We need an air-driven wafer butterfly valve for DN65 water and light-oil lines, complete with its electric control and open/shut feedback. Our plant builders now put these together from three suppliers' parts and lose a day per line making them fit. We expect to sell about 6,000 a year at a middle price: cost matters, but a valve that drips costs us more. The valve goes between PN16 flanges with a 46 mm gap and four M16 bolts on a 145 mm circle. It has to shut drop-tight at 16 bar from either side, with liquid from 5 to 70 °C and surroundings from -10 to 50 °C. Reckon on 50 openings a day for ten years.

Plant air comes by hose on a G1/4 fitting, normally at 6 bar, but it sags to 5 and can reach 8. Even at 5 bar I want half as much torque again as the valve needs. The control signal is 220 V AC. If it fails while there is air, the valve must shut. If the air fails, it may stay where it is. A fitter must be able to open it without the signal, and to trim each end position by 3 degrees either way. The cabinet needs a volt-free contact for each end, made only in the last 10 degrees, and anyone walking past should see the position.

Lines get hosed down, so IP65, and the part between the flanges can't rely on paint, because bolts scrape it. There is 400 mm of headroom above the pipe's centreline, including opening it for wiring, and 110 mm to either side of the stem. One person carries and fits it, so 7 kg at most. Customers want to swap the main units for other makes: keep to ISO 5211, NAMUR and VDI/VDE 3845.

## Design

## What the valve asks of its drive

At 16 bar the shut disc, 64 mm across, carries π × 32² × 1.6 = 5.1 kN. I take 20 Nm for turning it out of its rubber seat, an estimate to be measured. With the reserve asked for, the drive must give 30 Nm at 5 bar. At 8 bar it must also survive a jammed disc. Ten years at 50 openings a day make about 180,000 cycles.

## Turning it with air that sags

| Option | At the brief's limits | Verdict |
|---|---|---|
| Two opposed pistons with racks, air both ways | 63 mm bore, 27 mm pinion pitch circle: 2 × 0.5 × 3,117 mm² × 13.5 mm = 42 Nm, about 36 after 15% friction | chosen |
| The same with return springs | air must turn the valve and load the springs, some 60 Nm: a bore of 82 mm or more | closing without air isn't asked for |
| One piston and rack | 89 mm bore; at 8 bar, 5.0 kN pushes the pinion sideways | two racks balance this |
| 50 mm bore, larger pinion | pitch circle of 43 mm, which leaves 3.5 mm a side for racks | no room |

A quarter turn takes 13.5 × π/2 = 21.2 mm of stroke. Middle air opens the valve; end air shuts it. A nylon pad behind each rack carries the tooth thrust into the bore.

Without friction, a stall at 8 bar gives 67 Nm. The stem's 10.88 mm square then sees 67,300 / (0.208 × 10.88³) = 250 MPa in shear, which 420 stainless bears if hardened to yield at 600 MPa or more, about 350 MPa in shear.

## Sealing from both sides

A moulded seat of NBR, which suits water and light mineral oil, sits round a rib in the body. It stands 48 mm wide in the 46 mm gap, so its faces are also the flange gaskets; relief behind its lips takes the displaced rubber. The disc's round rim presses 0.5 mm into the seat, and the hub's ends squeeze it 0.7 mm round the stem. An O-ring in the neck is the second seal.

PTFE-lined bushes stand close to the disc on both sides. Half the thrust, 2.57 kN, acts 12 mm from the hub's end to the middle of the foot bush and bends the 12 mm stem to about 180 MPa. A hexagon drives the disc. A pin only keeps the stem from blowing out.

Coated iron would be cheaper for the body, but bolts would scrape it. Body and disc are therefore investment-cast 316L. Four loops centre the body on the flange bolts. The neck lifts the actuator's flange 26 mm clear of a 185 mm pipe flange.

## Shutting when the signal fails

Two coils, one for each direction, would leave the valve open after a power failure. One coil and a returning 5/2 spool shut it. Moving the spool directly means working against a 9 to 14 N spring and six seals. A pilot plunger closes a 1.2 mm nozzle, which at 8 bar pushes with only 0.9 N, so the spring that holds it shut can be light. The 5.5 VA coil's pull against that spring is still to be checked.

Pilot air then acts on a 21 mm piston: 173 N at 5 bar, against 57 N of air on the spool's tail and 14 N of spring. When the coil drops out, that tail air and the spring bring the spool back. A quarter-turn override lifts the plunger its full 1.2 mm by hand.

## Exact ends and honest feedback

A cam on the pinion meets one M6 screw at each end of travel. Three degrees takes less than one turn of the screw. At 3 degrees beyond shut, the racks still clear the opposite pistons by 1.1 mm.

The box shaft's tang turns in the pinion's 4 mm slot. Each switch has its own cam on a spline of 45 teeth. The cam's two lobes lie 22.5 teeth apart, so it sets in steps of 4 degrees. A coloured shell turns behind two windows under a clear dome.

## Fitting the space

The cylinder lies across the pipe. The dome's top is 327.5 mm above the pipe's axis. The cover must rise 33 mm to pass the box shaft, which makes 360.5 mm. The coil's nut ends 97.5 mm from the stem. The cable leaves the plug inward; outward, the plug's nut would end at 109.5 mm, with no room to bend the cable.

The F05 drive socket is 14 mm square, but a 14 mm stem can't carry that square. A sleeve joins it to the stem's 11 mm one. Standard patterns at every joint let each unit be replaced. A fixed spigot on the valve would keep off any actuator without a 35 mm recess. The valve's flange therefore has the recess, 3.2 mm deep, and a loose ring centres our actuator. The stem's clip lies lower still, 0.65 mm clear of another make's 3 mm spigot.

## Pieces and how to make them

| Pieces | Material | Process, and what it asks |
|---|---|---|
| Valve body, disc | 316L | investment cast, machined where they seal; fillets and stock |
| Seat | NBR | compression moulded; parting line off the sealing band |
| Stem | 420, hardened | turned, milled; ramps that open the O-ring |
| Actuator body | 6063-T6 | extruded with its air gallery, sawn, bored; one constant section |
| Caps, pistons, box halves | A380 | die cast, machined; draft, cored hollows |
| Pinion | C45, nickel-plated | turned and hobbed; room for the hob to run out |
| Stop cam, sleeve | sintered steel | pressed, hardened; one outline through the thickness |
| Solenoid body | 6061-T6 | sawn bar, drilled, reamed, and recessed inside the bore; straight holes from outside |
| Spool, pilot piston, upper bearing, box shaft, centring ring, override | 6061-T6, acetal, acetal, 303, 303, brass | turned |
| Solenoid end pieces | PA6-GF30 | injection moulded; even walls |
| Rack pads, switch cams, dome, mask, indicator, pinion cap | PA6, PC, ABS | injection moulded |
| Bracket, tube plate | DC01, 304 | stamped; the bracket is bent, with slots clear of its bends |
| Spool and cam springs | 304 | coiled; closed ends |

Bushes, seals, fasteners, pilot armature, coil, plug, microswitches, terminals and glands are bought.

## Building it

1. Press the bushes and O-ring into the body from above. Fold in the seat, push in the disc, pass the stem through and pin it.
2. Press the upper bearing into the actuator, hold the stop cam beneath it and feed the pinion up through both. Turning the pinion draws in both pistons. Fit caps and stop screws.
3. Lay the centring ring in the valve's flange. Join valve and actuator with both shut, then add the solenoid valve.
4. Wire the switches in the open box, mount it, set stops and cams, and test for leaks.

## Check against the brief

| Target | Verdict |
|---|---|
| 46 mm gap, M16 bolts on 145 mm | met: the body is 46 mm wide and its loops clear the bolts by 1.2 mm |
| Drop-tight at 16 bar, both ways | to be tested |
| 1.5 times the valve's torque at 5 bar | to be tested; 36 / 20 = 1.8 on the estimate |
| Liquid and air temperatures | to be tested |
| 50 openings a day for ten years | open: racks, stop cam and upper bearing to be settled as below, then tested |
| G1/4 air at 5 to 8 bar; 220 V AC | connections and coil voltage met; running at both pressures to be tested |
| Shuts without signal | to be tested; 65 N or more returns the spool at 5 bar, before friction |
| Opens without signal | to be tested; the override lifts the plunger fully, but the valve needs air to follow |
| 3 degrees of trim, both ways at each end | met: under 1 mm of screw travel, and the pistons keep 1.1 mm of room at both ends |
| Contacts in the last 10 degrees | to be tested; estimated trip 3 degrees before the end, give or take 2 for the cam's steps and 2 for the disc's lag |
| Visible position | met from both sides of the pipe and from above; from along the pipe the mask leaves only a narrow strip in sight at each side, and the buyer must say whether that is enough |
| IP65 | to be tested |
| No reliance on paint between the flanges | met, 316L |
| 400 mm headroom | met, 327.5 mm shut and 360.5 mm while opening |
| 110 mm to either side | met, 97.5 mm |
| 7 kg | to be weighed; estimate 5.7 kg |
| Standard faces | met: F05 and F07, 14 mm square; NAMUR 24 × 32 mm, G1/4; VDI/VDE 80 × 30 mm, 4 mm slot; the valve's 35 mm recess |
| Middle price | not costed; to be worked out for 6,000 a year |

Open points, and limits that the brief allows:

- The cast racks are the first fatigue risk: an estimated 155 MPa at the first tooth gap at 8 bar, above A380's long-life strength of about 140 MPa. Their life at 180,000 cycles must be worked out, or the pocket behind that gap made shallower.
- At that pressure the stop's reaction puts about 30 MPa on the acetal upper bearing for as long as the valve rests there. Its creep must be worked out, or the bush become bronze. The stop cam sees an estimated 300 MPa and needs a sintered grade with the fatigue strength for it.
- Play in the sleeve and hexagon lets the disc lag about 2 degrees either way. The switches follow the pinion, so they don't see this. The rim still presses 32 × cos 2° − 31.5 = 0.48 mm into the seat.
- Without air, only seat friction holds the disc, and the override does nothing.

design.py (build123d, millimetres) builds the pieces and their assembly, and ends with product, the parts list, where each made piece names the folder of its shop programs. Part 1 of 3:

FILE: design.py
"""Wafer butterfly valve DN65 PN16 with a double-acting rack-and-pinion air actuator, a 5/2 solenoid valve and a limit switch box. It stands closed."""
from collections import namedtuple
from math import acos, atan2, cos, degrees, hypot, pi, radians, sin, tan

from build123d import *


X, Y, Z = Vector(1, 0, 0), Vector(0, 1, 0), Vector(0, 0, 1)
CUT = Mode.SUBTRACT
SIDES = (1, -1)
Holes = namedtuple("Holes", "at way d depth pitch end", defaults=(0, "point"))  # end: point (carbide drill), twist (jig drill), flat or through
Groove = namedtuple("Groove", "d z width")  # root diameter, middle, width
Ring = namedtuple("Ring", "bore outside length")
Spring = namedtuple("Spring", "wire outer active_coils free_length fitted_length")
Gear = namedtuple("Gear", "module teeth backlash")


def corners(a, b):
    return [(a, b), (-a, b), (-a, -b), (a, -b)]


def polar(r, angle):
    return r * cos(radians(angle)), r * sin(radians(angle))


# Standard faces
F05, F07 = corners(*polar(25, 45)), corners(*polar(35, 45))  # ISO 5211
TOP_PATTERN = corners(40, 15)  # VDI/VDE 3845, 80 x 30
NAMUR_X, NAMUR_Z = 12, 16  # NAMUR pad, 24 x 32
G14, G14_PITCH, G14_DEPTH, G18, G18_PITCH = 13.16, 1.337, 12.5, 9.73, 0.907  # G1/4, G1/8
ENTRY, ENTRY_PITCH = 20.96, 1.814
DRILL_POINT, TWIST_POINT, PRESSURE_ANGLE = 140, 118, 20

# Valve: origin on the pipe's axis, pipe along Y, stem along Z
PIPE_HEIGHT = 86
RING_R, RING_W, RIB_R, RIB_W = 51.5, 46, 36.5, 30  # EN 558 series 20
SEAT_R, BORE_R, SEAT_W, SEAT_FLAT = 44, 31.5, RING_W + 2, 29.8  # the lips are the flange gaskets
LIP_RELIEF = 2.4  # room behind each lip for the rubber that the flanges displace
SQUEEZE, HUB_SQUEEZE = 0.5, 0.7  # disc and stem into the seat, a side
DISC_R, HUB_END, HUB_D, DISC_T, DISC_RIM, DISC_EDGE_R = BORE_R + SQUEEZE, SEAT_FLAT + HUB_SQUEEZE, 19, 7, 4, 1.5
NECK_W, NECK_T, NECK_TOP, BOSS_END = 23, 28, 128, 83
FLANGE_D, FLANGE_T, RECESS_D, RECESS_DEPTH = 90, 9, 35, 3  # ISO 5211 F05 and F07
FLANGE_FLOOR = NECK_TOP - RECESS_DEPTH - 0.2  # the valve's recess is deeper than an actuator's spigot is high
CENTRING_RING = Ring(32.4, RECESS_D - 0.06, 2 * RECESS_DEPTH)  # loose, between the recesses of valve and actuator
CLIP_RECESS_D, CLIP_RECESS_DEPTH = 27, 3  # keeps the stem's washer and clip below another make's spigot
LOOP_T, NECK_RIB_W, LOOP_ROOT = 6, 31, 81
LOOP = [(0, 0, 0), (RIB_R, 0, 0), (42, 22.5, 0), (76, 57.5, 15), (30.5, 89, 14), (19.5, LOOP_ROOT, 4), (0, LOOP_ROOT, 0)]
LOOP_WINDOW = [(45, 31.5, 10), (68.5, 56, 10), (30, 83, 10), (15, 67, 10)]
NAME_PAD_W, NAME_PAD_H, NAME_PAD_Z = 26, 24, 93
HOLLOW_W, HOLLOW_DEPTH, HOLLOW_END = 27, 2.5, [(53, 38), (42, 10)]
STEM_D, STEM_PLAY, STEM_FOOT, STEM_TOP, STEM_SQUARE, DRIVE_PLAY = 14, 0.04, -47, NECK_TOP + 16, 11, 0.06
FOOT_D, STEM_HEX, HEX_FROM, HEX_TO = 12, 12.1, 1.5 - HUB_END, -6  # a hexagon above the stem's foot drives the disc
STEM_LEAD, STEM_BLEND, STEM_RAMP_Z = 3.5, 5, HEX_TO + 1  # ramps of 16 degrees before and behind the hexagon open the O-ring, ISO 3601-2
FOOT_BUSH, BUSH, NECK_BUSH, STEM_WASHER = Ring(FOOT_D, 14, 10), Ring(STEM_D, 16, 10), Ring(STEM_D, 18, 10), Ring(14.2, 26, 1)
RECESS_Z, BUSH_Z = NECK_TOP - RECESS_DEPTH - CLIP_RECESS_DEPTH, RIB_R + 1
STEM_SEAL = Groove(STEM_D, RECESS_Z - NECK_BUSH.length - 1.7, 3.4)  # on the body's own bore, between the two neck bushes
NECK_BUSH_Z = [STEM_SEAL.z - STEM_SEAL.width / 2 - NECK_BUSH.length, RECESS_Z - NECK_BUSH.length]
STEM_CLIP = Groove(12, RECESS_Z + 1.7, 1.35)  # DIN 6799
PIN_D, PIN_L, PIN_Z = 5, 24, 13
STEM_BORES = [  # each bush slides down its way from above and is pressed in, all but the top one onto its own shoulder
    Holes([(0, 0, top)], -Z, d, top - floor, end=end) for d, top, floor, end in (
        (NECK_BUSH.outside, RECESS_Z, NECK_BUSH_Z[0], "flat"),
        (BUSH.outside + 0.4, NECK_BUSH_Z[0], BUSH_Z + BUSH.length, "point"), (BUSH.outside, BUSH_Z + BUSH.length, BUSH_Z, "flat"),
        (FOOT_BUSH.outside + 0.4, BUSH_Z, -BUSH_Z - 1, "point"), (FOOT_BUSH.outside, -BUSH_Z, -BUSH_Z - FOOT_BUSH.length, "flat"))]
FLANGE_HOLES = [Holes([(x, y, NECK_TOP) for x, y in circle], -Z, d, FLANGE_T, end="through") for circle, d in ((F05, 6.6), (F07, 9))]
EDGE_BREAK = 0.3  # on the body's cut edges that a hand meets
HUB_BORE = Holes([(0, 0, HUB_END)], -Z, STEM_D, HUB_END - HEX_TO + 1.5)
HEX_PILOT = Holes(HUB_BORE.at, -Z, STEM_HEX, 2 * HUB_END, end="through")
PIN_HOLE = Holes([(0, -HUB_D / 2, PIN_Z)], Y, PIN_D - 0.02, HUB_D, end="through")  # 0.028 tight on an m6 pin
PIN_WAY = PIN_HOLE._replace(d=PIN_D + 0.3)  # in the stem: the pin keeps it from blowing out and takes no torque
SOCKET, SOCKET_DEPTH, ADAPTER_H = 14, 16, 12  # ISO 5211 F05 square
ADAPTER_PLAY = 0.12  # inside and outside: the sleeve fits as sintered
ADAPTER_W, STEM_FLATS = SOCKET - ADAPTER_PLAY, STEM_SQUARE - ADAPTER_PLAY

# Actuator: origin where the cylinder's axis (X) meets the pinion's (Z)
CYLINDER_D, HALF_L, HALF_W, BOTTOM, SHOULDER, TOP = 63, 63, 36, -43, 39, 46
TOP_W, PAD_Y, PAD_TOP, PAD_BOTTOM, PORT_Z = 24, -47, 7, -38.5, -15.5
SECTION = [(HALF_W, BOTTOM, 3), (HALF_W, SHOULDER, 3), (TOP_W + 1, SHOULDER, 2.5), (TOP_W, TOP, 3), (-TOP_W, TOP, 3), (-TOP_W - 1, SHOULDER, 2.5),
           (-HALF_W, SHOULDER, 3), (-HALF_W, PAD_TOP + 1, 4), (PAD_Y, PAD_TOP, 2), (PAD_Y, PAD_BOTTOM, 2), (-HALF_W, PAD_BOTTOM, 1.5), (-HALF_W, BOTTOM, 2.5)]
GALLERY, AIR_D = (-29, -21), 4  # feeds both end chambers
CAP_SCREWS = corners(26.5, 32)
CAP_T, CAP_PLATE, CAP_PLATE_T, CAP_BOSS_D, CAP_H, CAP_WALL = 7, (67, 76), 9, 63, 22, 3.5
CAP_SEAL_R, CAP_SEAL_EYE, CAP_GROOVE_W, CAP_GROOVE_DEPTH, CAP_CORD = 33.5, 4.5, 2, 1.15, 1.5
GEAR, FACE_W = Gear(1.5, 18, 0.1), 28
PITCH_R, RACK_PITCH = GEAR.module * GEAR.teeth / 2, GEAR.module * pi
TIP_R, TEETH_END, STROKE = PITCH_R + GEAR.module, FACE_W / 2 + 1, PITCH_R * pi / 2
LOWER_BORE, UPPER_BORE, JOURNAL_PLAY, WAIST_D = 32, 18, 0.2, 23
STOP_X, STOP_Z, STOP_L = 10.5, 28.5, 30
CAM_FLAT, CAM_R, CAM_T, CAM_POCKET_D = 16.5, 21.5, 12, 44
CAM_SEAT_D, CAM_BORE, CAM_TOP = 26.5, 24.2, STOP_Z + 3.5  # the pinion's teeth, turned down, are the stop cam's spline
UPPER_BEARING, BEARING_FLANGE = Ring(22, 25, 9), Ring(22, 32, 1)  # takes the side force of the stops
CAM_Z, ROOF = CAM_TOP - CAM_T, CAM_TOP + BEARING_FLANGE.length + 0.1
BEARING_SEAT = Holes([(0, 0, ROOF)], Z, UPPER_BEARING.outside, UPPER_BEARING.length - BEARING_FLANGE.length + 0.2, end="flat")
JOURNAL_R, JOURNAL_TOP = UPPER_BEARING.bore / 2 - 0.08, CAM_TOP + UPPER_BEARING.length  # runs free once the bush is pressed in
PINION_FOOT, PINION_TOP, DRIVE_Z, DRIVE_D, DRIVE_SQUARE, SLOT = BOTTOM + 0.5, TOP + 20, TOP + 8, 16, 12, 4  # VDI/VDE 3845
LOWER_R, UPPER_R = (LOWER_BORE - JOURNAL_PLAY) / 2, (UPPER_BORE - JOURNAL_PLAY) / 2
PINION = [(DRIVE_D / 2 - 0.5, PINION_TOP), (DRIVE_D / 2, PINION_TOP - 0.5), (DRIVE_D / 2, DRIVE_Z - 0.5), (UPPER_R, DRIVE_Z - 2.5), (UPPER_R, JOURNAL_TOP),
          (JOURNAL_R - 0.3, JOURNAL_TOP), (JOURNAL_R, JOURNAL_TOP - 0.4), (JOURNAL_R, CAM_TOP), (CAM_SEAT_D / 2 - 0.8, CAM_TOP), (CAM_SEAT_D / 2, CAM_TOP - 1),
          (CAM_SEAT_D / 2, CAM_Z), (TIP_R, CAM_Z), (TIP_R, -29), (LOWER_R, -30.4), (LOWER_R, PINION_FOOT)]
HOB_RELIEF = Groove(WAIST_D, -TEETH_END - 7, 14)
RING_WALL, RING_SIDE_PLAY = 1.5, 0.2  # split guide rings; their grooves leave 0.1 of play in the bore
LOWER_BEARING, LOWER_SEAL = Groove(28.9, BOTTOM + 9.7, 4 + RING_SIDE_PLAY), Groove(28.8, BOTTOM + 5.2, 2.6)
UPPER_SEAL, PINION_CLIP = Groove(14.8, TOP - 2.2, 2.6), Groove(17, TOP + 2.65, 1.3)  # DIN 471
KNOB_CATCH = Groove(DRIVE_SQUARE - 1, DRIVE_Z + 1.2, 2.4)
PINION_GROOVES = [PINION_CLIP, KNOB_CATCH, UPPER_SEAL, HOB_RELIEF, LOWER_BEARING, LOWER_SEAL]
SOCKET_PILOT = Holes([(0, 0, PINION_FOOT)], Z, SOCKET + 0.5, SOCKET_DEPTH + 2)
PINION_THREAD = Holes([(0, 0, PINION_TOP)], -Z, 6, 12, 1)  # VDI/VDE 3845
PISTON_X, PISTON_R, PISTON_T, PISTON_WEB, PISTON_HOLLOW_R = 28, 31.3, 12, 4, 26
PISTON = [(PISTON_R - 0.4, PISTON_T), (PISTON_R, PISTON_T - 0.8), (PISTON_R, 0)]
PISTON_SEAL, PISTON_BAND = Groove(58.6, 3.3, 3.5), Groove(59.9, 8.5, 4 + RING_SIDE_PLAY)
RACK_L, RACK_TIP, RACK_BACK, RACK_DRAFT, RACK_ROOT_R = 53.5, PITCH_R - GEAR.module, 27.5, 0.8, 5
RACK_GAPS = [-PISTON_X + (k + 0.5) * RACK_PITCH for k in range(-6, 2)]
RACK_POCKET, RACK_POCKET_DEPTH, RACK_POCKETS = (13, 22), 9.5, (-40, -13.5)
ROOT_CORES, ROOT_CORE_D, ROOT_CORE_DEPTH = [(17.5, s * 9) for s in SIDES], 4, 6  # keep the rack's root free of voids
PAD_SIZE, PAD_PLUG = (24, 26), 2.5
CAP_THREADS = [Holes([(s * HALF_L, y, z) for y, z in CAP_SCREWS], X * -s, 6, 18, 1) for s in SIDES]
CAP_HOLES = Holes([(0, y, z) for y, z in CAP_SCREWS], X, 6.6, CAP_PLATE_T, end="through")
BASE_THREADS = [Holes([(x, y, BOTTOM) for x, y in F05], Z, 6, 11, 1), Holes([(x, y, BOTTOM) for x, y in F07], Z, 8, 13, 1.25)]
TOP_THREADS = Holes([(x, y, TOP) for x, y in TOP_PATTERN], -Z, 5, 9.5, 0.8)
PAD_THREADS = Holes([(x, PAD_Y, PORT_Z + z) for x, z in corners(NAMUR_X, NAMUR_Z)], Y, 5, 9.5, 0.8)
PAD_PORTS = Holes([(s * NAMUR_X, PAD_Y, PORT_Z) for s in SIDES], Y, G14, G14_DEPTH, G14_PITCH, "flat")
AIR_WAYS = [Holes([(-NAMUR_X, PAD_Y, PORT_Z + 3.5)], Y, AIR_D, 20), Holes([(NAMUR_X, PAD_Y, PORT_Z - 4)], Y, AIR_D - 0.5, GALLERY[0] - PAD_Y)]
STOP_THREADS = Holes([(s * STOP_X, -HALF_W, STOP_Z) for s in SIDES], Y, 6, HALF_W - CAM_FLAT, 1, "through")
STOP_WASHER = Ring(6.4, 11, 1.6)  # ISO 7092, sunk under the nut
STOP_SINKS = Holes(STOP_THREADS.at, Y, STOP_WASHER.outside + 0.2, STOP_WASHER.length - 0.3, end="flat")
STOP_SEATS = Holes([Vector(at) + Y * STOP_SINKS.depth for at in STOP_THREADS.at], Y, 8.7, 1.7, end="flat")  # the O-ring fills it, down to the thread's root
KNOB_R, KNOB_TOP_R, KNOB_SKIRT, KNOB_H, KNOB_WALL, KNOB_Z = 19.5, 13, 7, 18.5, 2, TOP + 1
KNOB_HUB, KNOB_SOCKET, KNOB_LEG, KNOB_BARB = DRIVE_SQUARE + 3.2, DRIVE_SQUARE + 0.3, 6, [(6.2, 7), (5.6, 8.3), (5.6, 9.2), (6.2, 9.2)]
KNOB_SLIT, SHUT_OFF = (2.2, 3.6), 4  # the slits' edges lean, so that the mould's halves shut at an angle
ARROW = [(14, -2), (16.2, -2), (16.2, -3.5), (18.4, 0), (16.2, 3.5), (16.2, 2), (14, 2)]

# Solenoid valve: origin in the middle of the NAMUR pad
BLOCK_END, BLOCK_T, BLOCK_H, REAR_T, PILOT_END, PLATE_T, SHELL = 33, 28, 40, 7, 56, 1.5, 2.2
MID_Y, SPOOL_Z, SPOOL_BORE, CHAMBER_PITCH, FEED_Z = -BLOCK_T / 2, 2, 12, 10, -13
SPOOL_STROKE, LAND_LEAD = CHAMBER_PITCH / 2, 1.7  # a ramp from each land to the chamber's floor
CHAMBERS = [Groove(14, k * CHAMBER_PITCH, 3.6) for k in (2, 1, 0, -1, -2)]  # exhaust, B, supply, A, exhaust; too shallow for an O-ring to leave its groove
SPOOL_R, SPOOL_TAIL, SPOOL_NOSE, SPIGOT_D, SPIGOT_L, CENTRE_HOLE = 5.9, -27, BLOCK_END + SPOOL_STROKE, 5, 3, 1.6
SPOOL = [(SPIGOT_D / 2 - 0.3, SPOOL_NOSE + SPIGOT_L), (SPIGOT_D / 2, SPOOL_NOSE + SPIGOT_L - 0.6), (SPIGOT_D / 2, SPOOL_NOSE),
         (SPOOL_R - 0.4, SPOOL_NOSE), (SPOOL_R, SPOOL_NOSE - 0.8), (SPOOL_R, SPOOL_TAIL)]
SPOOL_SEALS = [Groove(9.3, k * CHAMBER_PITCH, 1.8) for k in (3, 1.5, 1, -0.5, -1, -2.5)]
SPOOL_WAISTS = [Groove(7, (a.z + b.z) / 2, a.z - b.z - 3.6) for a, b in zip(SPOOL_SEALS[::2], SPOOL_SEALS[1::2])]
RETURN_WAYS = [Holes([(0, 0, SPOOL_TAIL)], Z, 3, SPOOL_WAISTS[1].z - SPOOL_TAIL, end="twist"),  # supply air behind the spool returns it
               Holes([(SPOOL_R, 0, SPOOL_WAISTS[1].z - 2)], -X, 2, 2 * SPOOL_R, end="through")]
PILOT_BORE, PILOT_T = 21, 5
WALL_CORNER_R, RIB_CORNER_R = 1.3, 0.68  # inside the pilot housing
PILOT_PISTON = [(PILOT_BORE / 2 - 0.5, 0), (PILOT_BORE / 2 - 0.2, 0.5), (PILOT_BORE / 2 - 0.2, PILOT_T)]
PILOT_SEAL, PILOT_SOCKET = Groove(18.25, PILOT_T / 2, 2), Holes([(0, 0, 0)], Z, SPIGOT_D + 0.5, SPIGOT_L + 0.3, end="flat")
PILOT_FLOOR, RISER_X, PLUNGER_FLOOR, OVERRIDE_X, NOZZLE_X = SPOOL_NOSE + PILOT_T, 45.5, 48, 50, 50.3
PLUNGER_D, PLUNGER_L, PLUNGER_LIFT, PLUNGER_ROOM, TUBE_D, TUBE_FLANGE = 8, 18, 1.2, 10, 9, Ring(0, 13.5, 1.5)
TUBE_SEAT = PILOT_END - TUBE_FLANGE.length - 1.2
OVERRIDE_D, OVERRIDE_HEAD, OVERRIDE_TOP, OVERRIDE_TIP, OVERRIDE_NECK, OVERRIDE_SLOT = 5, 8, BLOCK_H / 2 + 2, 2.3, 5.5, 1
OVERRIDE_TURN, OVERRIDE_TIP_R = 90, NOZZLE_X + PLUNGER_LIFT - OVERRIDE_X  # slot across the valve: off; along it: on
OVERRIDE = [(OVERRIDE_TIP_R, OVERRIDE_TIP), (OVERRIDE_TIP_R, OVERRIDE_NECK), (2.1, OVERRIDE_NECK), (OVERRIDE_D / 2 - 0.08, OVERRIDE_NECK + 0.6), (OVERRIDE_D / 2 - 0.08, BLOCK_H / 2),
            (OVERRIDE_HEAD / 2, BLOCK_H / 2), (OVERRIDE_HEAD / 2, OVERRIDE_TOP)]
OVERRIDE_SEAL, OVERRIDE_KEEP = Groove(3.4, 9, 1.4), Groove(2.8, 12.5, 1.8)
SPRING_SEAT, REAR_SEAT = -BLOCK_END - REAR_T + SHELL, -BLOCK_END - REAR_T + 2.6
REAR_RECESS = Holes([(-BLOCK_END, MID_Y, SPOOL_Z)], X, 16, 1.15, end="flat")
SPOOL_SPRING = Spring(0.8, 10.5, 3.5, 18.5, SPOOL_TAIL - SPRING_SEAT)
END_SCREWS = [(MID_Y + s * 7.5, s * 14.5) for s in SIDES]
PLATE_OUTLINE = [(x, y, 1.5) for x, y in corners(BLOCK_T / 2, BLOCK_H / 2)]
PLATE_HOLES = [((0, 0), TUBE_D + 0.3)] + [((y - MID_Y, z), 3.4) for y, z in END_SCREWS]
END_THREADS = [Holes([(s * BLOCK_END, y, z) for y, z in END_SCREWS], X * -s, 3, 7, 0.5) for s in SIDES]
BLOCK_HOLES = Holes([(-s * NAMUR_X, -BLOCK_T, s * NAMUR_Z) for s in SIDES], Y, 5.5, BLOCK_T, end="through")
BLOCK_SINKS = Holes(BLOCK_HOLES.at, Y, 10, 5.5, end="flat")
PORT_RECESSES = Holes([(s * NAMUR_X, 0, 0) for s in SIDES], -Y, 20, 1.5, end="flat")
WORK_WAYS = Holes([(s * CHAMBER_PITCH, 0, SPOOL_Z) for s in SIDES], -Y, 5, 9)
SUPPLY_PORT = Holes([(0, MID_Y, -BLOCK_H / 2)], Z, G14, G14_DEPTH, G14_PITCH, "flat")
EXHAUST_PORTS = Holes([(s * 21.5, MID_Y + 6, -BLOCK_H / 2) for s in SIDES], Z, G18, 8.5, G18_PITCH, "flat")
EXHAUST_WAYS = Holes([(s * 2 * CHAMBER_PITCH, MID_Y + 4.5, -BLOCK_H / 2) for s in SIDES], Z, 4.5, BLOCK_H / 2 + SPOOL_Z - 1)
SUPPLY_WAY = Holes(SUPPLY_PORT.at, Z, 5, BLOCK_H / 2)
FEED_WAY = Holes([(BLOCK_END, MID_Y, FEED_Z)], Vector(-BLOCK_END, -5, 6).normalized(), 3, BLOCK_END - 1, end="twist")  # slants past the exhaust port into the supply port
FEED_RECESS = Holes(FEED_WAY.at, -X, 5.5, 0.8, end="flat")
BALL_D, BALL_Z, ORIFICE_D = 3, 2 - BLOCK_H / 2, 1.2
RISER = [(1.25, -BLOCK_H / 2), (0.95, 1)]  # cored, and shut by a pressed ball
BALL_SEAT = Holes([(RISER_X, MID_Y, -BLOCK_H / 2)], Z, BALL_D - 0.05, 4, end="twist")  # stays tight in warm, damp nylon
KEEPER_D, KEEPER_L = 1.5, 10
KEEPER_HOLE = Holes([(PILOT_END, MID_Y + (OVERRIDE_KEEP.d + KEEPER_D) / 2 + 0.02, OVERRIDE_KEEP.z)], -X, KEEPER_D, KEEPER_L + 0.3, end="twist")  # the plate shuts the pin in
COIL_X, COIL_L, COIL_W, COIL_BOTTOM, COIL_NUT_L = 60.5, 28, 22, -19, 9
PLUG_H, PLUG_INSERT_H, PLUG_GLAND_Z, PLUG_NECK = 30, 15, -20.5, 13
COIL_END, PLUG_X = COIL_X + COIL_L, COIL_X + COIL_L / 2
BLADES = [(-4, 5.5, 0), (-4, -5.5, 0), (8, 0, 90)]  # industrial form B
FERRULE_BORE, FERRULE_L = 2.6, 6  # screw clamps for ferrules DIN 46228-4
PLUG_FUNNELS = Holes([(x, y, -PLUG_INSERT_H) for x, y in ((2, 6), (2, -6), (10, 0))], Z, 4, 5, end="flat")  # poles 1, 2 and earth
PLUG_SEAL, PLUG_SEAL_SEAT, PLUG_NUT_L = Ring(5.6, 15, 5), 12, 8  # the nut squeezes the seal by a fifth, onto the cable

# Bracket: origin on the actuator's top, to which two diagonally opposite screws hold it
SHEET, BEND_R, BRACKET_W, BRIDGE_X, BRIDGE_H, LEG_END = 2, 1, 50, 30.5, 34, 3
FOOT_END, FOOT_H, FOOT_SLOT, SLOT_W = 64, 23.5, (TOP_PATTERN[0][0], 58), 5.5
COLLAR_H = 2  # drawn collars lengthen the threads of the feet
CLAMP_Y, CLAMP_Z, LEG_SLOT, CORNER_R, BRIDGE_HOLE = 18, 18, (9.5, 25.5), 3, 20
FOOT_THREADS = Holes([(BRIDGE_X, s * CLAMP_Y, CLAMP_Z) for s in SIDES], X, 5, SHEET + COLLAR_H, 0.8, "through")
BRIDGE_HOLES = Holes([(x, y, BRIDGE_H) for x, y in F05], -Z, 6.6, SHEET, end="through")

# Switch box: origin on the shaft's axis, under the base
BOX_SIDES = [((-42.5, 0), X, 120), ((66.5, 0), -X, 250), ((10, -43), Y, 185), ((10, 43), -Y, 185)]  # crest, way inward, radius
BOX_CORNER, BOX_WALL, RIM_W, BOX_DRAFT = 16, 2.5, 5, 2
BOWL_Z, TRAY_Z, BAND_Z, SPLIT, EAVES, COVER_TOP = 13, 21.5, 26, 32, 37, 49
BOWL_R, BOWL_TOP_R, BOX_FLOOR, PEDESTAL_W, POST_D = 37, 41, BOWL_Z + BOX_WALL, 34, 11.5
TROUGH_X, TROUGH_Z, TROUGH_R, TROUGH_Y, TROUGH_WALL, PASSAGE_W, SPOT_FACE = 44, 16, 13.5, 41, 13, 68, 28
COVER_SCREWS, COVER_LUG_T, LUG_BOTTOM = [(x, s * 37.5) for x in (-36, 59) for s in SIDES], 4.5, 15
BOX_GROOVE_W, BOX_GROOVE_DEPTH, BOX_CORD = 2.2, 1.4, 1.8
CROWN_R, CROWN_T, COVER_BOSS_Z = 33, 3, 41
DOME_R, DOME_WALL, DOME_CENTRE, DOME_SCREWS, DOME_LUG_H, DOME_FLANGE_T, DOME_SEAL_R = 29.5, 1.8, COVER_TOP - 2, corners(26.5, 26.5), 6.5, 2.6, 30
MASK_R, MASK_WALL, MASK_TAB, INDICATOR_R, INDICATOR_WALL = 27.5, 1.2, (6, 1.5), 25.6, 1.5
INDICATOR_HUB_WALL = 1  # thinner than the shell, so that its rounded root leaves no sink
WINDOW_SILL, WINDOW_APEX = 2, 2.5
GATE_ROOM = 1  # the dome's mouth is flared clear of the gate on the mask's rim
SHAFT_D, SHAFT_FOOT, SHAFT_TOP, TANG_L, INDICATOR_Z, INDICATOR_FLATS = 10, PINION_TOP - TOP - BRIDGE_H - SLOT + 0.3, 65, 6, 54, 6
SHAFT_R, SHAFT_BUSH, SPLINE, SPLINE_L = SHAFT_D / 2 - 0.025, Ring(SHAFT_D, 14, 20), Gear(0.3, 45, 0.04), 2  # a cam's second lobe lies half a tooth from its first: steps of 4 degrees
SPLINE_R = SPLINE.module * (SPLINE.teeth / 2 + 1)
CAMS_FROM, CAMS_TO, SWITCH_CAM_T, CAM_BASE_R, CAM_LOBE_R, DWELL = 21.2, 35.4, 3, 10, 12.2, 8
RAMP, CAM_SHORT = degrees(acos(CAM_BASE_R / CAM_LOBE_R)), 8  # a roller stops so many degrees short of its crest, and trips some 3 degrees before the end
SHAFT = [(SHAFT_R - 3, SHAFT_TOP), (SHAFT_R, SHAFT_TOP - 4), (SHAFT_R, CAMS_TO - 0.5), (SPLINE_R, CAMS_TO - 0.5),
         (SPLINE_R, CAMS_FROM + 0.5), (SHAFT_R, CAMS_FROM + 0.5), (SHAFT_R, SHAFT_FOOT + 1), (SHAFT_R - 0.5, SHAFT_FOOT)]
SPLINES = [SHAFT[4][1], SHAFT[3][1] - SPLINE_L]
SHAFT_NECK = Groove(SHAFT_D, (CAMS_FROM + CAMS_TO) / 2, SPLINES[1] - SPLINES[0] - SPLINE_L)
SHAFT_SEALS = [Groove(7.6, z, 2) for z in (45, 10)]
SHAFT_CLIPS = [Groove(9, z, 1.15) for z in (CAMS_TO + 0.55, CAMS_FROM - 0.55, -0.65)]  # DIN 6799
CAM_SPRING = Spring(1, 17.6, 2, 14, CAMS_TO - CAMS_FROM - 2 * SWITCH_CAM_T)
SWITCH, SWITCH_Y, SWITCH_Z, SWITCH_TURN = (27.8, 15.9, 10.3), 25.5, 18, -4  # miniature V-type
SWITCH_SCREWS = [(s * 11.1, SWITCH_Y + s * 5.15) for s in SIDES]
SWITCH_TABS, TAB_END, TAB_GRIP = [SWITCH_Y + 3 - k * 5 for k in range(3)], 24, 6.5  # COM, NO, NC: 4.8 x 0.5, IEC 61210
LEVER_PIVOT, LEVER_L, ROLLER_R = (-11, 16.3), 13, 2.4
STRIP, STRIP_AT, STRIP_Z, STRIP_TURN, STRIP_PITCH, STRIP_EAR = (13, 42, 12), (33, 9), TRAY_Z + 3, -34, 5, 24.5
STRIP_EAR_W, STRIP_RIB, STRIP_LIP = 7, (3.5, 1.6), 1.5  # two ribs of each post stand up round the strip's ear and locate it
SWITCH_PLACE, STRIP_PLACE = Rot(0, 0, SWITCH_TURN) * Pos(0, 0, SWITCH_Z), Rot(0, 0, STRIP_TURN) * Pos(*STRIP_AT, STRIP_Z)  # the tabs point past the strip into the cable room
POLES = [(k - 3.5) * STRIP_PITCH for k in range(8)]  # 1 to 3 closed switch, 4 to 6 open switch, 7 and 8 spare, by the second entry
LOOM_CLIP, CLIP_REACH, CLIP_PLACE = Ring(5, 7, 7), 7.5, STRIP_PLACE * Pos(-9, 13, -3.5)  # keeps the switch leads off the cams
CLIP_TAB_T = LOOM_CLIP.outside - LOOM_CLIP.bore
CLIP_SEAT = (-CLIP_REACH, 0, LOOM_CLIP.outside / 2 - CLIP_TAB_T)
EARTH, EARTH_TURN, EARTH_WASHER, EARTH_RING_T = (-15, -22), -15, Ring(4.3, 8, 0.5), 0.8  # the ring terminal lies between washer and screw
GLAND_L, GLAND_GRIP = 29, (14, 27)  # the stretch in which its seal grips the jacket
POST_THREADS = Holes([(x, y, 0) for x, y in F05], Z, 6, 10, 1)
LUG_THREADS = Holes([(x, y, SPLIT) for x, y in COVER_SCREWS], -Z, 5, 8, 0.8)
SWITCH_THREADS = Holes([(SWITCH_PLACE * Pos(at)).position for at in SWITCH_SCREWS], -Z, 3, 5.5, 0.5)
STRIP_THREADS = SWITCH_THREADS._replace(at=[(STRIP_PLACE * Pos(0, s * STRIP_EAR)).position for s in SIDES])
CLIP_THREAD = Holes([(CLIP_PLACE * Pos(CLIP_SEAT)).position], -Z, 3, 6.5, 0.5)
EARTH_THREAD = Holes([(*EARTH, STRIP_Z + 1)], -Z, 4, 8, 0.7)
BUSH_SEAT = Holes([(0, 0, 0)], Z, SHAFT_BUSH.outside, SHAFT_BUSH.length, end="through")
ENTRIES = [Holes([(TROUGH_X, s * TROUGH_Y, TROUGH_Z)], Y * -s, ENTRY, TROUGH_WALL, ENTRY_PITCH, "through") for s in SIDES]
COVER_HOLES = Holes([(x, y, SPLIT + COVER_LUG_T) for x, y in COVER_SCREWS], -Z, 5.5, COVER_LUG_T, end="through")
COVER_BORE = Holes([(0, 0, COVER_TOP)], -Z, SHAFT_D + 0.1, COVER_TOP - COVER_BOSS_Z, end="through")
DOME_THREADS = Holes([(x, y, COVER_TOP) for x, y in DOME_SCREWS], -Z, 4, 6.5, 0.7)


# Features that several pieces share

def level(z, x=0, y=0):
    return Plane((x, y, z), X, Z)


def across(x, y=0, z=0):
    return Plane((x, y, z), Y, X)


def revolved(points, on=Plane.XY, mode=Mode.ADD):
    """Revolves a closed (radius, height) outline about the normal of a plane."""
    with BuildSketch(Plane(on.origin, on.x_dir, -on.y_dir)) as half:
        Polygon(*points, align=None)
    revolve(half.sketch, Axis(on.origin, on.z_dir), mode=mode)


def turned(profile, on=Plane.XY, mode=Mode.ADD):
    revolved([(0, profile[0][1]), *profile, (0, profile[-1][1])], on, mode)


def boss(on, d, height, draft=0, mode=Mode.ADD):
    """A round boss or pocket that narrows away from its plane."""
    turned([(d / 2, 0), (d / 2 - abs(height) * tan(radians(draft)), height)], on, mode)


def grooved(*grooves):
    for d, z, width in grooves:
        revolved([(d / 2, z - width / 2), (d + 5, z - width / 2), (d + 5, z + width / 2), (d / 2, z + width / 2)], mode=CUT)


def tap_drill(holes):
    """Diameter and depth of the drilled hole."""
    return round((holes.d - holes.pitch) * 20) / 20, holes.depth + (holes.end != "through") * 1.6 * holes.pitch


def drilled(*tables):
    for holes in tables:
        d, depth = tap_drill(holes)
        wall = [(holes.d / 2, 0), (holes.d / 2, holes.depth)] + [(d / 2, holes.depth), (d / 2, depth)] * (depth > holes.depth)
        point = d / 2 * tan(radians(90 - {"point": DRILL_POINT, "twist": TWIST_POINT}.get(holes.end, 180) / 2))
        for at in holes.at:
            revolved([(0, 0), *wall, (0, depth + point)], Plane(at, z_dir=holes.way), CUT)


def flats(width, depth, z0, z1):
    """Leaves a rectangle of a shaft between two heights."""
    with BuildSketch(level(z0)) as waste:
        Circle(2 * max(width, depth))
        Rectangle(width, depth, mode=CUT)
    extrude(waste.sketch, z1 - z0, mode=CUT)


def rounded(points):
    """A polygon of (x, y, corner radius)."""
    with BuildSketch() as shape:
        Polygon(*[p[:2] for p in points], align=None)
        for x, y, r in points:
            if r:
                fillet(shape.vertices().sort_by_distance((x, y, 0))[0], r)
    return shape.face()


def involute(gear, clearance=0, addendum=1):
    """The outline of a gear or spline, with a tooth on +X."""
    pitch_r, alpha = gear.module * gear.teeth / 2, radians(PRESSURE_ANGLE)
    base, root, tip = pitch_r * cos(alpha), pitch_r - 1.25 * gear.module + clearance, pitch_r + addendum * gear.module + clearance
    half = (gear.module * pi / 2 - gear.backlash + 2 * clearance) / (2 * pitch_r) + tan(alpha) - alpha
    radii = [max(base, root) + (tip - max(base, root)) * k / 4 for k in range(5)]
    flank = [(r, degrees(half - tan(acos(base / r)) + acos(base / r))) for r in radii]
    foot, crest, step = flank[0][1], flank[-1][1], 360 / gear.teeth
    with BuildSketch() as shape:
        with BuildLine():
            for at in (k * step for k in range(gear.teeth)):
                for s in SIDES:
                    Spline(*[polar(r, at + s * a) for r, a in flank])
                    if root < base:
                        Line(polar(root, at + s * foot), polar(base, at + s * foot))
                CenterArc((0, 0), tip, at - crest, 2 * crest)
                CenterArc((0, 0), root, at + foot, step - 2 * foot)
        make_face()
    return shape.face()


def edges_at(builder, axis, value):
    """The edges that lie in one plane square to an axis."""
    along = lambda p: abs(p.dot(axis) - value) < 1e-4
    return builder.edges().filter_by(lambda e: all(along(e @ t) for t in (0, 0.3, 0.6)))


def make_spring(spring):
    return tube(spring.outer - 2 * spring.wire, spring.outer, spring.fitted_length)


# Valve

def body_casting(stock=0):
    with BuildPart() as part:
        with BuildSketch(Plane.XZ) as loops:  # four loops that centre the valve on the flange bolts
            for sx, sz in corners(1, 1):
                for outline, mode in ((LOOP, Mode.ADD), (LOOP_WINDOW, CUT)):
                    add(rounded([(sx * x, sz * z, r) for x, z, r in outline]), mode=mode)
            Rectangle(NECK_RIB_W, NECK_TOP - 4, align=(Align.CENTER, Align.MIN))
            fillet([loops.vertices().sort_by_distance((s * NECK_RIB_W / 2, LOOP_ROOT, 0))[0] for s in SIDES], 2.4)
        extrude(amount=LOOP_T / 2, both=True)
        fillet(edges_at(part, Y, LOOP_T / 2) + edges_at(part, Y, -LOOP_T / 2), 1.5)
        with BuildSketch(level(-BOSS_END)) as neck:
            Rectangle(NECK_W, NECK_T)
            chamfer(neck.vertices(), 2)
        extrude(amount=BOSS_END + NECK_TOP)
        fillet(part.edges(Select.NEW), 1.5)
        Cylinder(RING_R, RING_W + 2 * stock, rotation=(90, 0, 0))
        fillet(part.edges(Select.NEW), 1.2)
        with BuildSketch(Plane.XZ), Locations((0, NAME_PAD_Z)):
            RectangleRounded(NAME_PAD_W, NAME_PAD_H, 1)
        extrude(amount=NECK_T / 2)
        with Locations((0, -NECK_T / 2, NAME_PAD_Z)):
            Box(NAME_PAD_W, 1, NAME_PAD_H / 2, mode=CUT)
        boss(level(NECK_TOP - FLANGE_T), FLANGE_D, FLANGE_T + stock)
        fillet(part.edges(Select.NEW).filter_by_position(Axis.Z, 0, NECK_TOP - FLANGE_T + 1), 1)
        with BuildPart(mode=CUT):  # a shallow hollow in each side of the ring
            floor = HOLLOW_W / 2 - HOLLOW_DEPTH
            revolved([(RING_R + 1, -HOLLOW_W / 2 - 1), (RING_R + 1, HOLLOW_W / 2 + 1), (RING_R - HOLLOW_DEPTH, floor), (RING_R - HOLLOW_DEPTH, -floor)], Plane.XZ)
            with BuildSketch(Plane.XZ), PolarLocations(0, 2):
                Polygon(*HOLLOW_END, *[(x, -z) for x, z in HOLLOW_END[::-1]], align=None)
            extrude(amount=RING_W, both=True, mode=Mode.INTERSECT)
        Cylinder(RIB_R - stock, 2 * RING_W, rotation=(90, 0, 0), mode=CUT)
    return part.part


def make_valve_body():
    with BuildPart() as part:
        add(body_casting())
        for s in SIDES:
            boss(Plane.XZ.offset(s * RIB_W / 2), 2 * SEAT_R, s * RING_W, mode=CUT)
        boss(level(NECK_TOP), RECESS_D, FLANGE_FLOOR - NECK_TOP, mode=CUT)  # ISO 5211 F05
        boss(level(NECK_TOP), RECESS_D + 2 * EDGE_BREAK, -2 * EDGE_BREAK, 45, CUT)
        boss(level(RECESS_Z), CLIP_RECESS_D, CLIP_RECESS_DEPTH, mode=CUT)
        boss(level(RECESS_Z), NECK_BUSH.outside + 1, -2, 30, CUT)  # lead-in for bushes and O-ring
        drilled(*STEM_BORES, *FLANGE_HOLES)
        rims = [edges_at(part, axis, at).sort_by(SortBy.LENGTH)[-1] for axis, at in ((Y, RING_W / 2), (Y, -RING_W / 2), (Z, NECK_TOP))]
        chamfer(rims, EDGE_BREAK)
        for x, y in F07:  # these holes lie open from below
            boss(level(NECK_TOP - FLANGE_T, x, y), FLANGE_HOLES[1].d + 2 * EDGE_BREAK, 2 * EDGE_BREAK, 45, CUT)
    return part.part


def make_seat():
    with BuildPart() as part:
        half = [(RIB_R, RIB_W / 2, 0), (SEAT_R - LIP_RELIEF, RIB_W / 2, 0), (SEAT_R, SEAT_W / 2, 0.5), (BORE_R, SEAT_W / 2, 2.5)]
        with BuildSketch():
            add(rounded(half + [(r, -y, edge) for r, y, edge in half[::-1]]))
        revolve(axis=Axis.Y)
        for s in SIDES:  # flats seal on the hub's ends
            turned([(HUB_D / 2 + 1, s * SEAT_FLAT), (HUB_D / 2 + 6, s * (BORE_R + 0.5))])
        for s, d in zip(SIDES, (STEM_D, FOOT_D)):
            boss(Plane.XY, d - 2 * SQUEEZE, s * RING_R, mode=CUT)
    return part.part


def disc_section(edge_r=DISC_EDGE_R):
    """Half the disc's section: it tapers to a wedge of 90 degrees with a round edge."""
    apex = DISC_R + hypot(DISC_EDGE_R, DISC_EDGE_R) - DISC_EDGE_R
    half = [(0, DISC_T / 2, 0), (HUB_D / 4, DISC_T / 2, 0), (apex - DISC_RIM / 2, DISC_RIM / 2, DISC_EDGE_R)]
    return rounded([(r, -y, corner) for r, y, corner in half] + [(apex, 0, edge_r)] + half[::-1])


def disc_casting(stock=0, edge_r=DISC_EDGE_R):
    with BuildPart() as part:
        Cylinder(HUB_D / 2, 2 * HUB_END, rotation=(0, 0, 45))
        fillet(part.edges().filter_by(GeomType.CIRCLE), DISC_EDGE_R)
        if stock:
            Cylinder(HUB_D / 2 - DISC_EDGE_R + 0.2, 2 * RING_R)
        revolve(disc_section(edge_r), Axis.Y)
        Box(2 * RING_R, RING_W, 2 * (HUB_END + stock), mode=Mode.INTERSECT)
    return part.part


def make_disc():
    with BuildPart() as part:
        add(disc_casting())
        with BuildSketch():
            RegularPolygon(STEM_HEX / 2, 6, major_radius=False)
        extrude(amount=-HUB_END, mode=CUT)
        drilled(HUB_BORE, PIN_HOLE)
    return part.part


def stem_profile(play=STEM_PLAY):
    r, foot = (STEM_D - play) / 2, (FOOT_D - play) / 2
    return [(r - 0.8, STEM_TOP), (r, STEM_TOP - 1.5), (r, STEM_RAMP_Z + STEM_LEAD), (foot, STEM_RAMP_Z), (foot, HEX_TO), (r, HEX_TO - 2),
            (r, HEX_FROM + STEM_LEAD), (foot, HEX_FROM), (foot, STEM_FOOT + 2.5), (foot - 0.8, STEM_FOOT)]


def make_stem():
    with BuildPart() as part:
        turned(stem_profile())
        fillet(edges_at(part, Z, STEM_RAMP_Z + STEM_LEAD), STEM_BLEND)
        grooved(STEM_CLIP)
        flats(STEM_FLATS, STEM_FLATS, STEM_TOP - ADAPTER_H, STEM_TOP)
        with BuildSketch(level(HEX_FROM)):
            Circle(STEM_D)
            RegularPolygon((STEM_HEX - DRIVE_PLAY) / 2, 6, major_radius=False, mode=CUT)
        extrude(amount=HEX_TO - HEX_FROM, mode=CUT)
        drilled(PIN_WAY)
    return part.part


def make_adapter():
    with BuildPart() as part:
        with BuildSketch():
            RectangleRounded(ADAPTER_W, ADAPTER_W, 1.5)
            RectangleRounded(STEM_SQUARE, STEM_SQUARE, 1, mode=CUT)
        extrude(amount=ADAPTER_H)
    return part.part


def make_centring_ring():
    with BuildPart() as part:
        add(tube(*CENTRING_RING))
        chamfer(part.edges().filter_by(GeomType.CIRCLE), EDGE_BREAK)
    return part.part


# Actuator

def make_actuator_body():
    with BuildPart() as part:
        with BuildSketch(Plane.YZ):
            add(rounded(SECTION))
            Circle(CYLINDER_D / 2, mode=CUT)
            with Locations(GALLERY):
                Circle(AIR_D / 2, mode=CUT)
        extrude(amount=HALF_L, both=True)
        for s in SIDES:  # lead-in for the piston seals
            boss(across(s * HALF_L), CYLINDER_D + 1, -s * 2, 30, CUT)
        boss(level(0), LOWER_BORE, BOTTOM, mode=CUT)
        boss(level(BOTTOM), RECESS_D, RECESS_DEPTH, mode=CUT)  # ISO 5211 F05
        boss(level(0), UPPER_BORE, TOP, mode=CUT)
        boss(level(0), CAM_POCKET_D, ROOF, mode=CUT)
        boss(level(BOTTOM), RECESS_D + 1.5, RECESS_DEPTH + 2, 30, CUT)  # lead-ins for the pinion's seals
        boss(level(ROOF + BEARING_SEAT.depth), UPPER_BORE + 1, 2, 30, CUT)
        drilled(BEARING_SEAT, *CAP_THREADS, *BASE_THREADS, TOP_THREADS, PAD_THREADS, PAD_PORTS, *AIR_WAYS, STOP_THREADS, STOP_SINKS, STOP_SEATS)
    return part.part


def cap_seal_line(grow=0):
    """A teardrop round the cylinder and the gallery."""
    reach, way = hypot(*GALLERY), degrees(atan2(GALLERY[1], GALLERY[0]))
    spread = degrees(acos((CAP_SEAL_R - CAP_SEAL_EYE) / reach))
    with BuildSketch() as shape:
        with BuildLine():
            large = CenterArc((0, 0), CAP_SEAL_R + grow, way + spread, 360 - 2 * spread)
            small = CenterArc(GALLERY, CAP_SEAL_EYE + grow, way - spread, 2 * spread)
            Line(large @ 1, small @ 0)
            Line(small @ 1, large @ 0)
        make_face()
    return shape.face()


def cap_casting():
    with BuildPart() as part:
        with BuildSketch(Plane.YZ):
            add(rounded(SECTION))
        extrude(amount=CAP_T, taper=2)
        fillet(edges_at(part, X, CAP_T), 0.6)
        with BuildSketch(across(CAP_T)):
            RectangleRounded(*CAP_PLATE, 4)
        extrude(amount=CAP_PLATE_T - CAP_T, taper=3)
        fillet(edges_at(part, X, CAP_PLATE_T), 0.7)
        boss(across(CAP_PLATE_T), CAP_BOSS_D, CAP_H - CAP_PLATE_T, 5)
        fillet(edges_at(part, X, CAP_PLATE_T).sort_by(SortBy.LENGTH)[-1], 1)
        fillet(edges_at(part, X, CAP_H), 2)
        boss(Plane.YZ, CAP_BOSS_D - 2 * CAP_WALL + 1, CAP_H - CAP_WALL, 5, CUT)
        fillet(edges_at(part, X, CAP_H - CAP_WALL), 1.5)
        turned([(CYLINDER_D / 2 - 0.3, 0), (CYLINDER_D / 2 - 0.8, CAP_T - 2), (CAP_BOSS_D / 2 - 2 * CAP_WALL, CAP_PLATE_T + 2)], Plane.YZ, CUT)
        with BuildSketch(Plane.YZ):  # channel from the gallery
            SlotCenterPoint(Vector(GALLERY) * 0.8, GALLERY, AIR_D)
        extrude(amount=AIR_D, taper=5, mode=CUT)
    return part.part

def make_right_cap():
    with BuildPart() as part:
        add(cap_casting())
        with BuildSketch(Plane.YZ):
            add(cap_seal_line(CAP_GROOVE_W / 2))
            add(cap_seal_line(-CAP_GROOVE_W / 2), mode=CUT)
        extrude(amount=CAP_GROOVE_DEPTH, mode=CUT)
        drilled(CAP_HOLES)
    return part.part


def make_left_cap():
    return make_right_cap().mirror(Plane.YZ)


def piston_casting(head=PISTON):
    with BuildPart() as part:
        boss(Plane.XY, 2 * CYLINDER_D, PISTON_T)
        with BuildSketch(across(RACK_TIP)):
            Trapezoid(FACE_W, RACK_L, 90 - RACK_DRAFT, rotation=180, align=(Align.CENTER, Align.MIN))
        extrude(amount=RACK_BACK - RACK_TIP)
        fillet(edges_at(part, Z, 0).filter_by(GeomType.LINE).sort_by(Axis.X)[:-1], RACK_ROOT_R)  # the rack's face and flanks blend into the head
        turned([*head, (PISTON_R, -RACK_L)], mode=Mode.INTERSECT)
        with BuildSketch(level(head[0][1])) as hollows:
            Circle(PISTON_HOLLOW_R)
            for angle in (45, -45):
                Rectangle(CYLINDER_D, 3, rotation=angle, mode=CUT)
            fillet(hollows.vertices(), 2.5)
        extrude(amount=PISTON_WEB - head[0][1], taper=3.5, mode=CUT)
        fillet(edges_at(part, Z, PISTON_WEB), 1)
        for x, y in ROOT_CORES:
            boss(level(PISTON_WEB, x, y), ROOT_CORE_D, -ROOT_CORE_DEPTH, 5, CUT)
        fillet(edges_at(part, Z, PISTON_WEB - ROOT_CORE_DEPTH), 1)
        with BuildSketch(*[across(RACK_BACK, 0, z) for z in RACK_POCKETS]):
            RectangleRounded(*RACK_POCKET, 3)
        extrude(amount=-RACK_POCKET_DEPTH, taper=3.5, mode=CUT)
        fillet(edges_at(part, X, RACK_BACK - RACK_POCKET_DEPTH), 1)
    return part.part


def make_piston():
    with BuildPart() as part:
        add(piston_casting())
        grooved(PISTON_SEAL, PISTON_BAND)
        gap = [(x, RACK_PITCH / 4 + GEAR.backlash / 2 + (PITCH_R - x) * tan(radians(PRESSURE_ANGLE))) for x in (PITCH_R + 1.25 * GEAR.module, RACK_TIP)]
        with BuildSketch(Plane.XZ), Locations(*[(0, z) for z in RACK_GAPS]):
            Polygon(*gap, *[(x, -z) for x, z in gap[::-1]], align=None)
        extrude(amount=FACE_W, both=True, mode=CUT)
    return part.part


def make_rack_pad():
    with BuildPart() as part:
        with BuildSketch(across(RACK_BACK)):
            RectangleRounded(*PAD_SIZE, 2)
        extrude(amount=CYLINDER_D / 2 - RACK_BACK, taper=2)
        Cylinder(CYLINDER_D / 2 - 0.05, RACK_L, rotation=(0, 0, 180), mode=Mode.INTERSECT)
        with BuildSketch(across(RACK_BACK)):  # a hollow plug sits in the rack's pocket
            RectangleRounded(*RACK_POCKET, 3)
        extrude(amount=-PAD_PLUG, taper=3)
        with BuildSketch(across(RACK_BACK - PAD_PLUG)):
            RectangleRounded(RACK_POCKET[0] - 4, RACK_POCKET[1] - 4, 1.5)
        extrude(amount=PAD_PLUG + 0.5, taper=2, mode=CUT)
        fillet(edges_at(part, X, RACK_BACK + 0.5), 0.6)
    return part.part


def make_pinion():
    with BuildPart() as part:
        turned(PINION)
        grooved(*PINION_GROOVES)
        with BuildSketch(level(-TEETH_END)):
            Circle(LOWER_R)
            add(involute(GEAR, addendum=1.2), mode=CUT)
        extrude(amount=CAM_TOP + TEETH_END, mode=CUT)
        flats(DRIVE_SQUARE, DRIVE_SQUARE, DRIVE_Z, PINION_TOP)
        with Locations((0, 0, PINION_TOP)):
            Box(DRIVE_D, SLOT, 2 * SLOT, mode=CUT)
        with Locations((0, 0, PINION_FOOT)):
            Box(SOCKET, SOCKET, 2 * SOCKET_DEPTH, mode=CUT)
        drilled(SOCKET_PILOT, PINION_THREAD)
    return part.part


def make_stop_cam():
    with BuildPart() as part:
        with BuildSketch():
            Circle(CAM_FLAT)
            with Locations(*[(s * CAM_FLAT / 2, -s * CAM_FLAT / 2) for s in SIDES]):  # one corner for each stop screw
                Rectangle(CAM_FLAT, CAM_FLAT)
            Circle(CAM_R, mode=Mode.INTERSECT)
            with BuildSketch(mode=CUT) as spline:
                add(involute(GEAR, DRIVE_PLAY / 2))
                Circle(CAM_SEAT_D / 2 + 0.25, mode=Mode.INTERSECT)
                fillet(spline.vertices().filter_by(lambda v: hypot(v.X, v.Y) > CAM_SEAT_D / 2 and abs(v.Y) > 0.1), 0.4)
                Circle(CAM_BORE / 2)
        extrude(amount=CAM_T)
    return part.part


def bearing_profile():
    r, t = UPPER_BEARING.outside / 2 + 0.025, BEARING_FLANGE.length
    return [(r - 0.3, UPPER_BEARING.length), (r, UPPER_BEARING.length - 0.6), (r, t), (BEARING_FLANGE.outside / 2, t), (BEARING_FLANGE.outside / 2, 0)]


def make_upper_bearing():
    with BuildPart() as part:
        turned(bearing_profile())
        boss(Plane.XY, UPPER_BEARING.bore, UPPER_BEARING.length, mode=CUT)
    return part.part


def knob_profile(inset):
    return [(KNOB_R - inset, 0), (KNOB_R - 0.2 - inset, KNOB_SKIRT - inset / 4), (KNOB_TOP_R - inset / 2, KNOB_H - inset)]


def knob_socket(depth):
    return extrude(level(KNOB_H) * Face.make_rect(KNOB_SOCKET, KNOB_SOCKET), -depth, taper=0.55, mode=Mode.PRIVATE)


def knob_slits():
    """Four tapered slits free two barbed legs."""
    hub_end = DRIVE_Z - KNOB_Z
    with BuildPart() as slits:
        with BuildSketch(level(hub_end)), GridLocations(KNOB_LEG + KNOB_SLIT[0], (KNOB_HUB + KNOB_SOCKET) / 2, 2, 2):
            Rectangle(*KNOB_SLIT)
        extrude(amount=KNOB_H - KNOB_WALL - hub_end - 0.7, taper=SHUT_OFF)
    return slits.part


def make_pinion_cap():
    with BuildPart() as part:
        with BuildSketch(level(KNOB_SKIRT)), PolarLocations(0, 2, 90):  # raised arrows
            Polygon(*ARROW, align=None)
        extrude(amount=KNOB_H, taper=1)
        turned(knob_profile(-0.5), mode=Mode.INTERSECT)
        turned(knob_profile(0))
        turned(knob_profile(KNOB_WALL), mode=CUT)
        hub_end, ceiling = DRIVE_Z - KNOB_Z, KNOB_H - KNOB_WALL
        with BuildSketch(level(KNOB_H)):
            RectangleRounded(KNOB_HUB, KNOB_HUB, 2)
        extrude(amount=hub_end - KNOB_H, taper=1)
        fillet(edges_at(part, Z, ceiling), 0.6)
        add(knob_socket(KNOB_H), mode=CUT)
        add(knob_slits(), mode=CUT)
        for s in SIDES:
            with BuildSketch(Plane.YZ.rotated((0, 0, 90 - 90 * s))):
                Polygon(*KNOB_BARB, align=None)
            extrude(amount=KNOB_LEG / 2 - 0.3, both=True)
    return part.part


# Solenoid valve

def make_solenoid_body():
    with BuildPart() as part:
        with BuildSketch(across(0, MID_Y)):
            RectangleRounded(BLOCK_T, BLOCK_H, 1)
        extrude(amount=BLOCK_END, both=True)
        boss(across(-BLOCK_END, MID_Y, SPOOL_Z), SPOOL_BORE, 2 * BLOCK_END, mode=CUT)
        for d, x, width in CHAMBERS:
            half = [(SPOOL_BORE / 2, width / 2 + LAND_LEAD), (d / 2, width / 2)]
            turned(half + [(r, -z) for r, z in half[::-1]], across(x, MID_Y, SPOOL_Z), CUT)
        boss(across(BLOCK_END, MID_Y, SPOOL_Z), SPOOL_BORE + 1, -2, 30, CUT)
        drilled(*END_THREADS, BLOCK_HOLES, BLOCK_SINKS, PORT_RECESSES, WORK_WAYS, SUPPLY_PORT, EXHAUST_PORTS, EXHAUST_WAYS, SUPPLY_WAY, FEED_WAY, FEED_RECESS, REAR_RECESS)
    return part.part


def make_spool():
    with BuildPart() as part:
        turned(SPOOL)
        grooved(*SPOOL_SEALS, *SPOOL_WAISTS)
        drilled(*RETURN_WAYS)
        revolved([(0, 0), (0, -CENTRE_HOLE), (CENTRE_HOLE * tan(radians(30)), 0)], level(SPOOL[0][1]), CUT)
    return part.part


def make_pilot_piston():
    with BuildPart() as part:
        turned(PILOT_PISTON)
        grooved(PILOT_SEAL)
        drilled(PILOT_SOCKET)
    return part.part


def end_hollow(*islands, screw_boss):
    """What is cored out of an end piece, between its wall, its screw bosses and the islands."""
    with BuildSketch() as shape:
        with Locations((MID_Y, 0)):
            Rectangle(BLOCK_T - 2 * SHELL, BLOCK_H - 2 * SHELL)
            for island in islands:
                add(island, mode=CUT)
        with Locations(*[(y + s * screw_boss, z + s * screw_boss) for s, (y, z) in zip(SIDES, END_SCREWS)]):
            RectangleRounded(4 * screw_boss, 4 * screw_boss, screw_boss, mode=CUT)
    return shape.faces().filter_by(lambda f: f.area > 5)


def make_rear_cover():
    with BuildPart() as part:
        with BuildSketch(across(-BLOCK_END, MID_Y)):
            RectangleRounded(BLOCK_T, BLOCK_H, 1.5)
        extrude(amount=-REAR_T, taper=1)
        fillet(edges_at(part, X, -BLOCK_END - REAR_T), 0.8)
        with BuildSketch(across(-BLOCK_END)):
            add(end_hollow(spine(REAR_RECESS.d / 2 + 0.8, SPOOL_Z, SHELL, SHELL), screw_boss=4.6))
        extrude(amount=SPRING_SEAT + BLOCK_END, taper=1, mode=CUT)
        boss(across(-BLOCK_END, MID_Y, SPOOL_Z), SPOOL_SPRING.outer + 1, SPRING_SEAT + BLOCK_END, 1, CUT)
        for y, z in END_SCREWS:
            boss(across(-BLOCK_END - REAR_T, y, z), 6.4, REAR_SEAT + BLOCK_END + REAR_T, 2, CUT)
            boss(across(-BLOCK_END, y, z), 3.5, -REAR_T, 0.5, CUT)
    return part.part


def spine(r, z, width=5.2, top_width=9):
    """A round boss on an upright rib."""
    with BuildSketch() as shape:
        with Locations((0, z)):
            Circle(r)
        Rectangle(width, BLOCK_H / 2, align=(Align.CENTER, Align.MAX))
        Rectangle(top_width, BLOCK_H / 2, align=(Align.CENTER, Align.MIN))
    return shape.face()


def pilot_pockets(island, screw_boss, depth):
    """The drafted pockets in one face of the pilot housing, with every corner rounded."""
    with BuildPart() as pockets:
        with BuildSketch():
            add(end_hollow(island, screw_boss=screw_boss))
            offset(amount=-RIB_CORNER_R)
            offset(amount=RIB_CORNER_R)
        extrude(amount=depth, taper=0.6)
        fillet(edges_at(pockets, Z, depth), SHELL / 4)
        with BuildPart(mode=Mode.INTERSECT) as walls:
            with BuildSketch(level(0, MID_Y)):
                RectangleRounded(BLOCK_T - 2 * SHELL, BLOCK_H - 2 * SHELL, WALL_CORNER_R)
            extrude(amount=depth, taper=0.6)
            fillet(edges_at(walls, Z, depth), SHELL / 2)
    return pockets.part
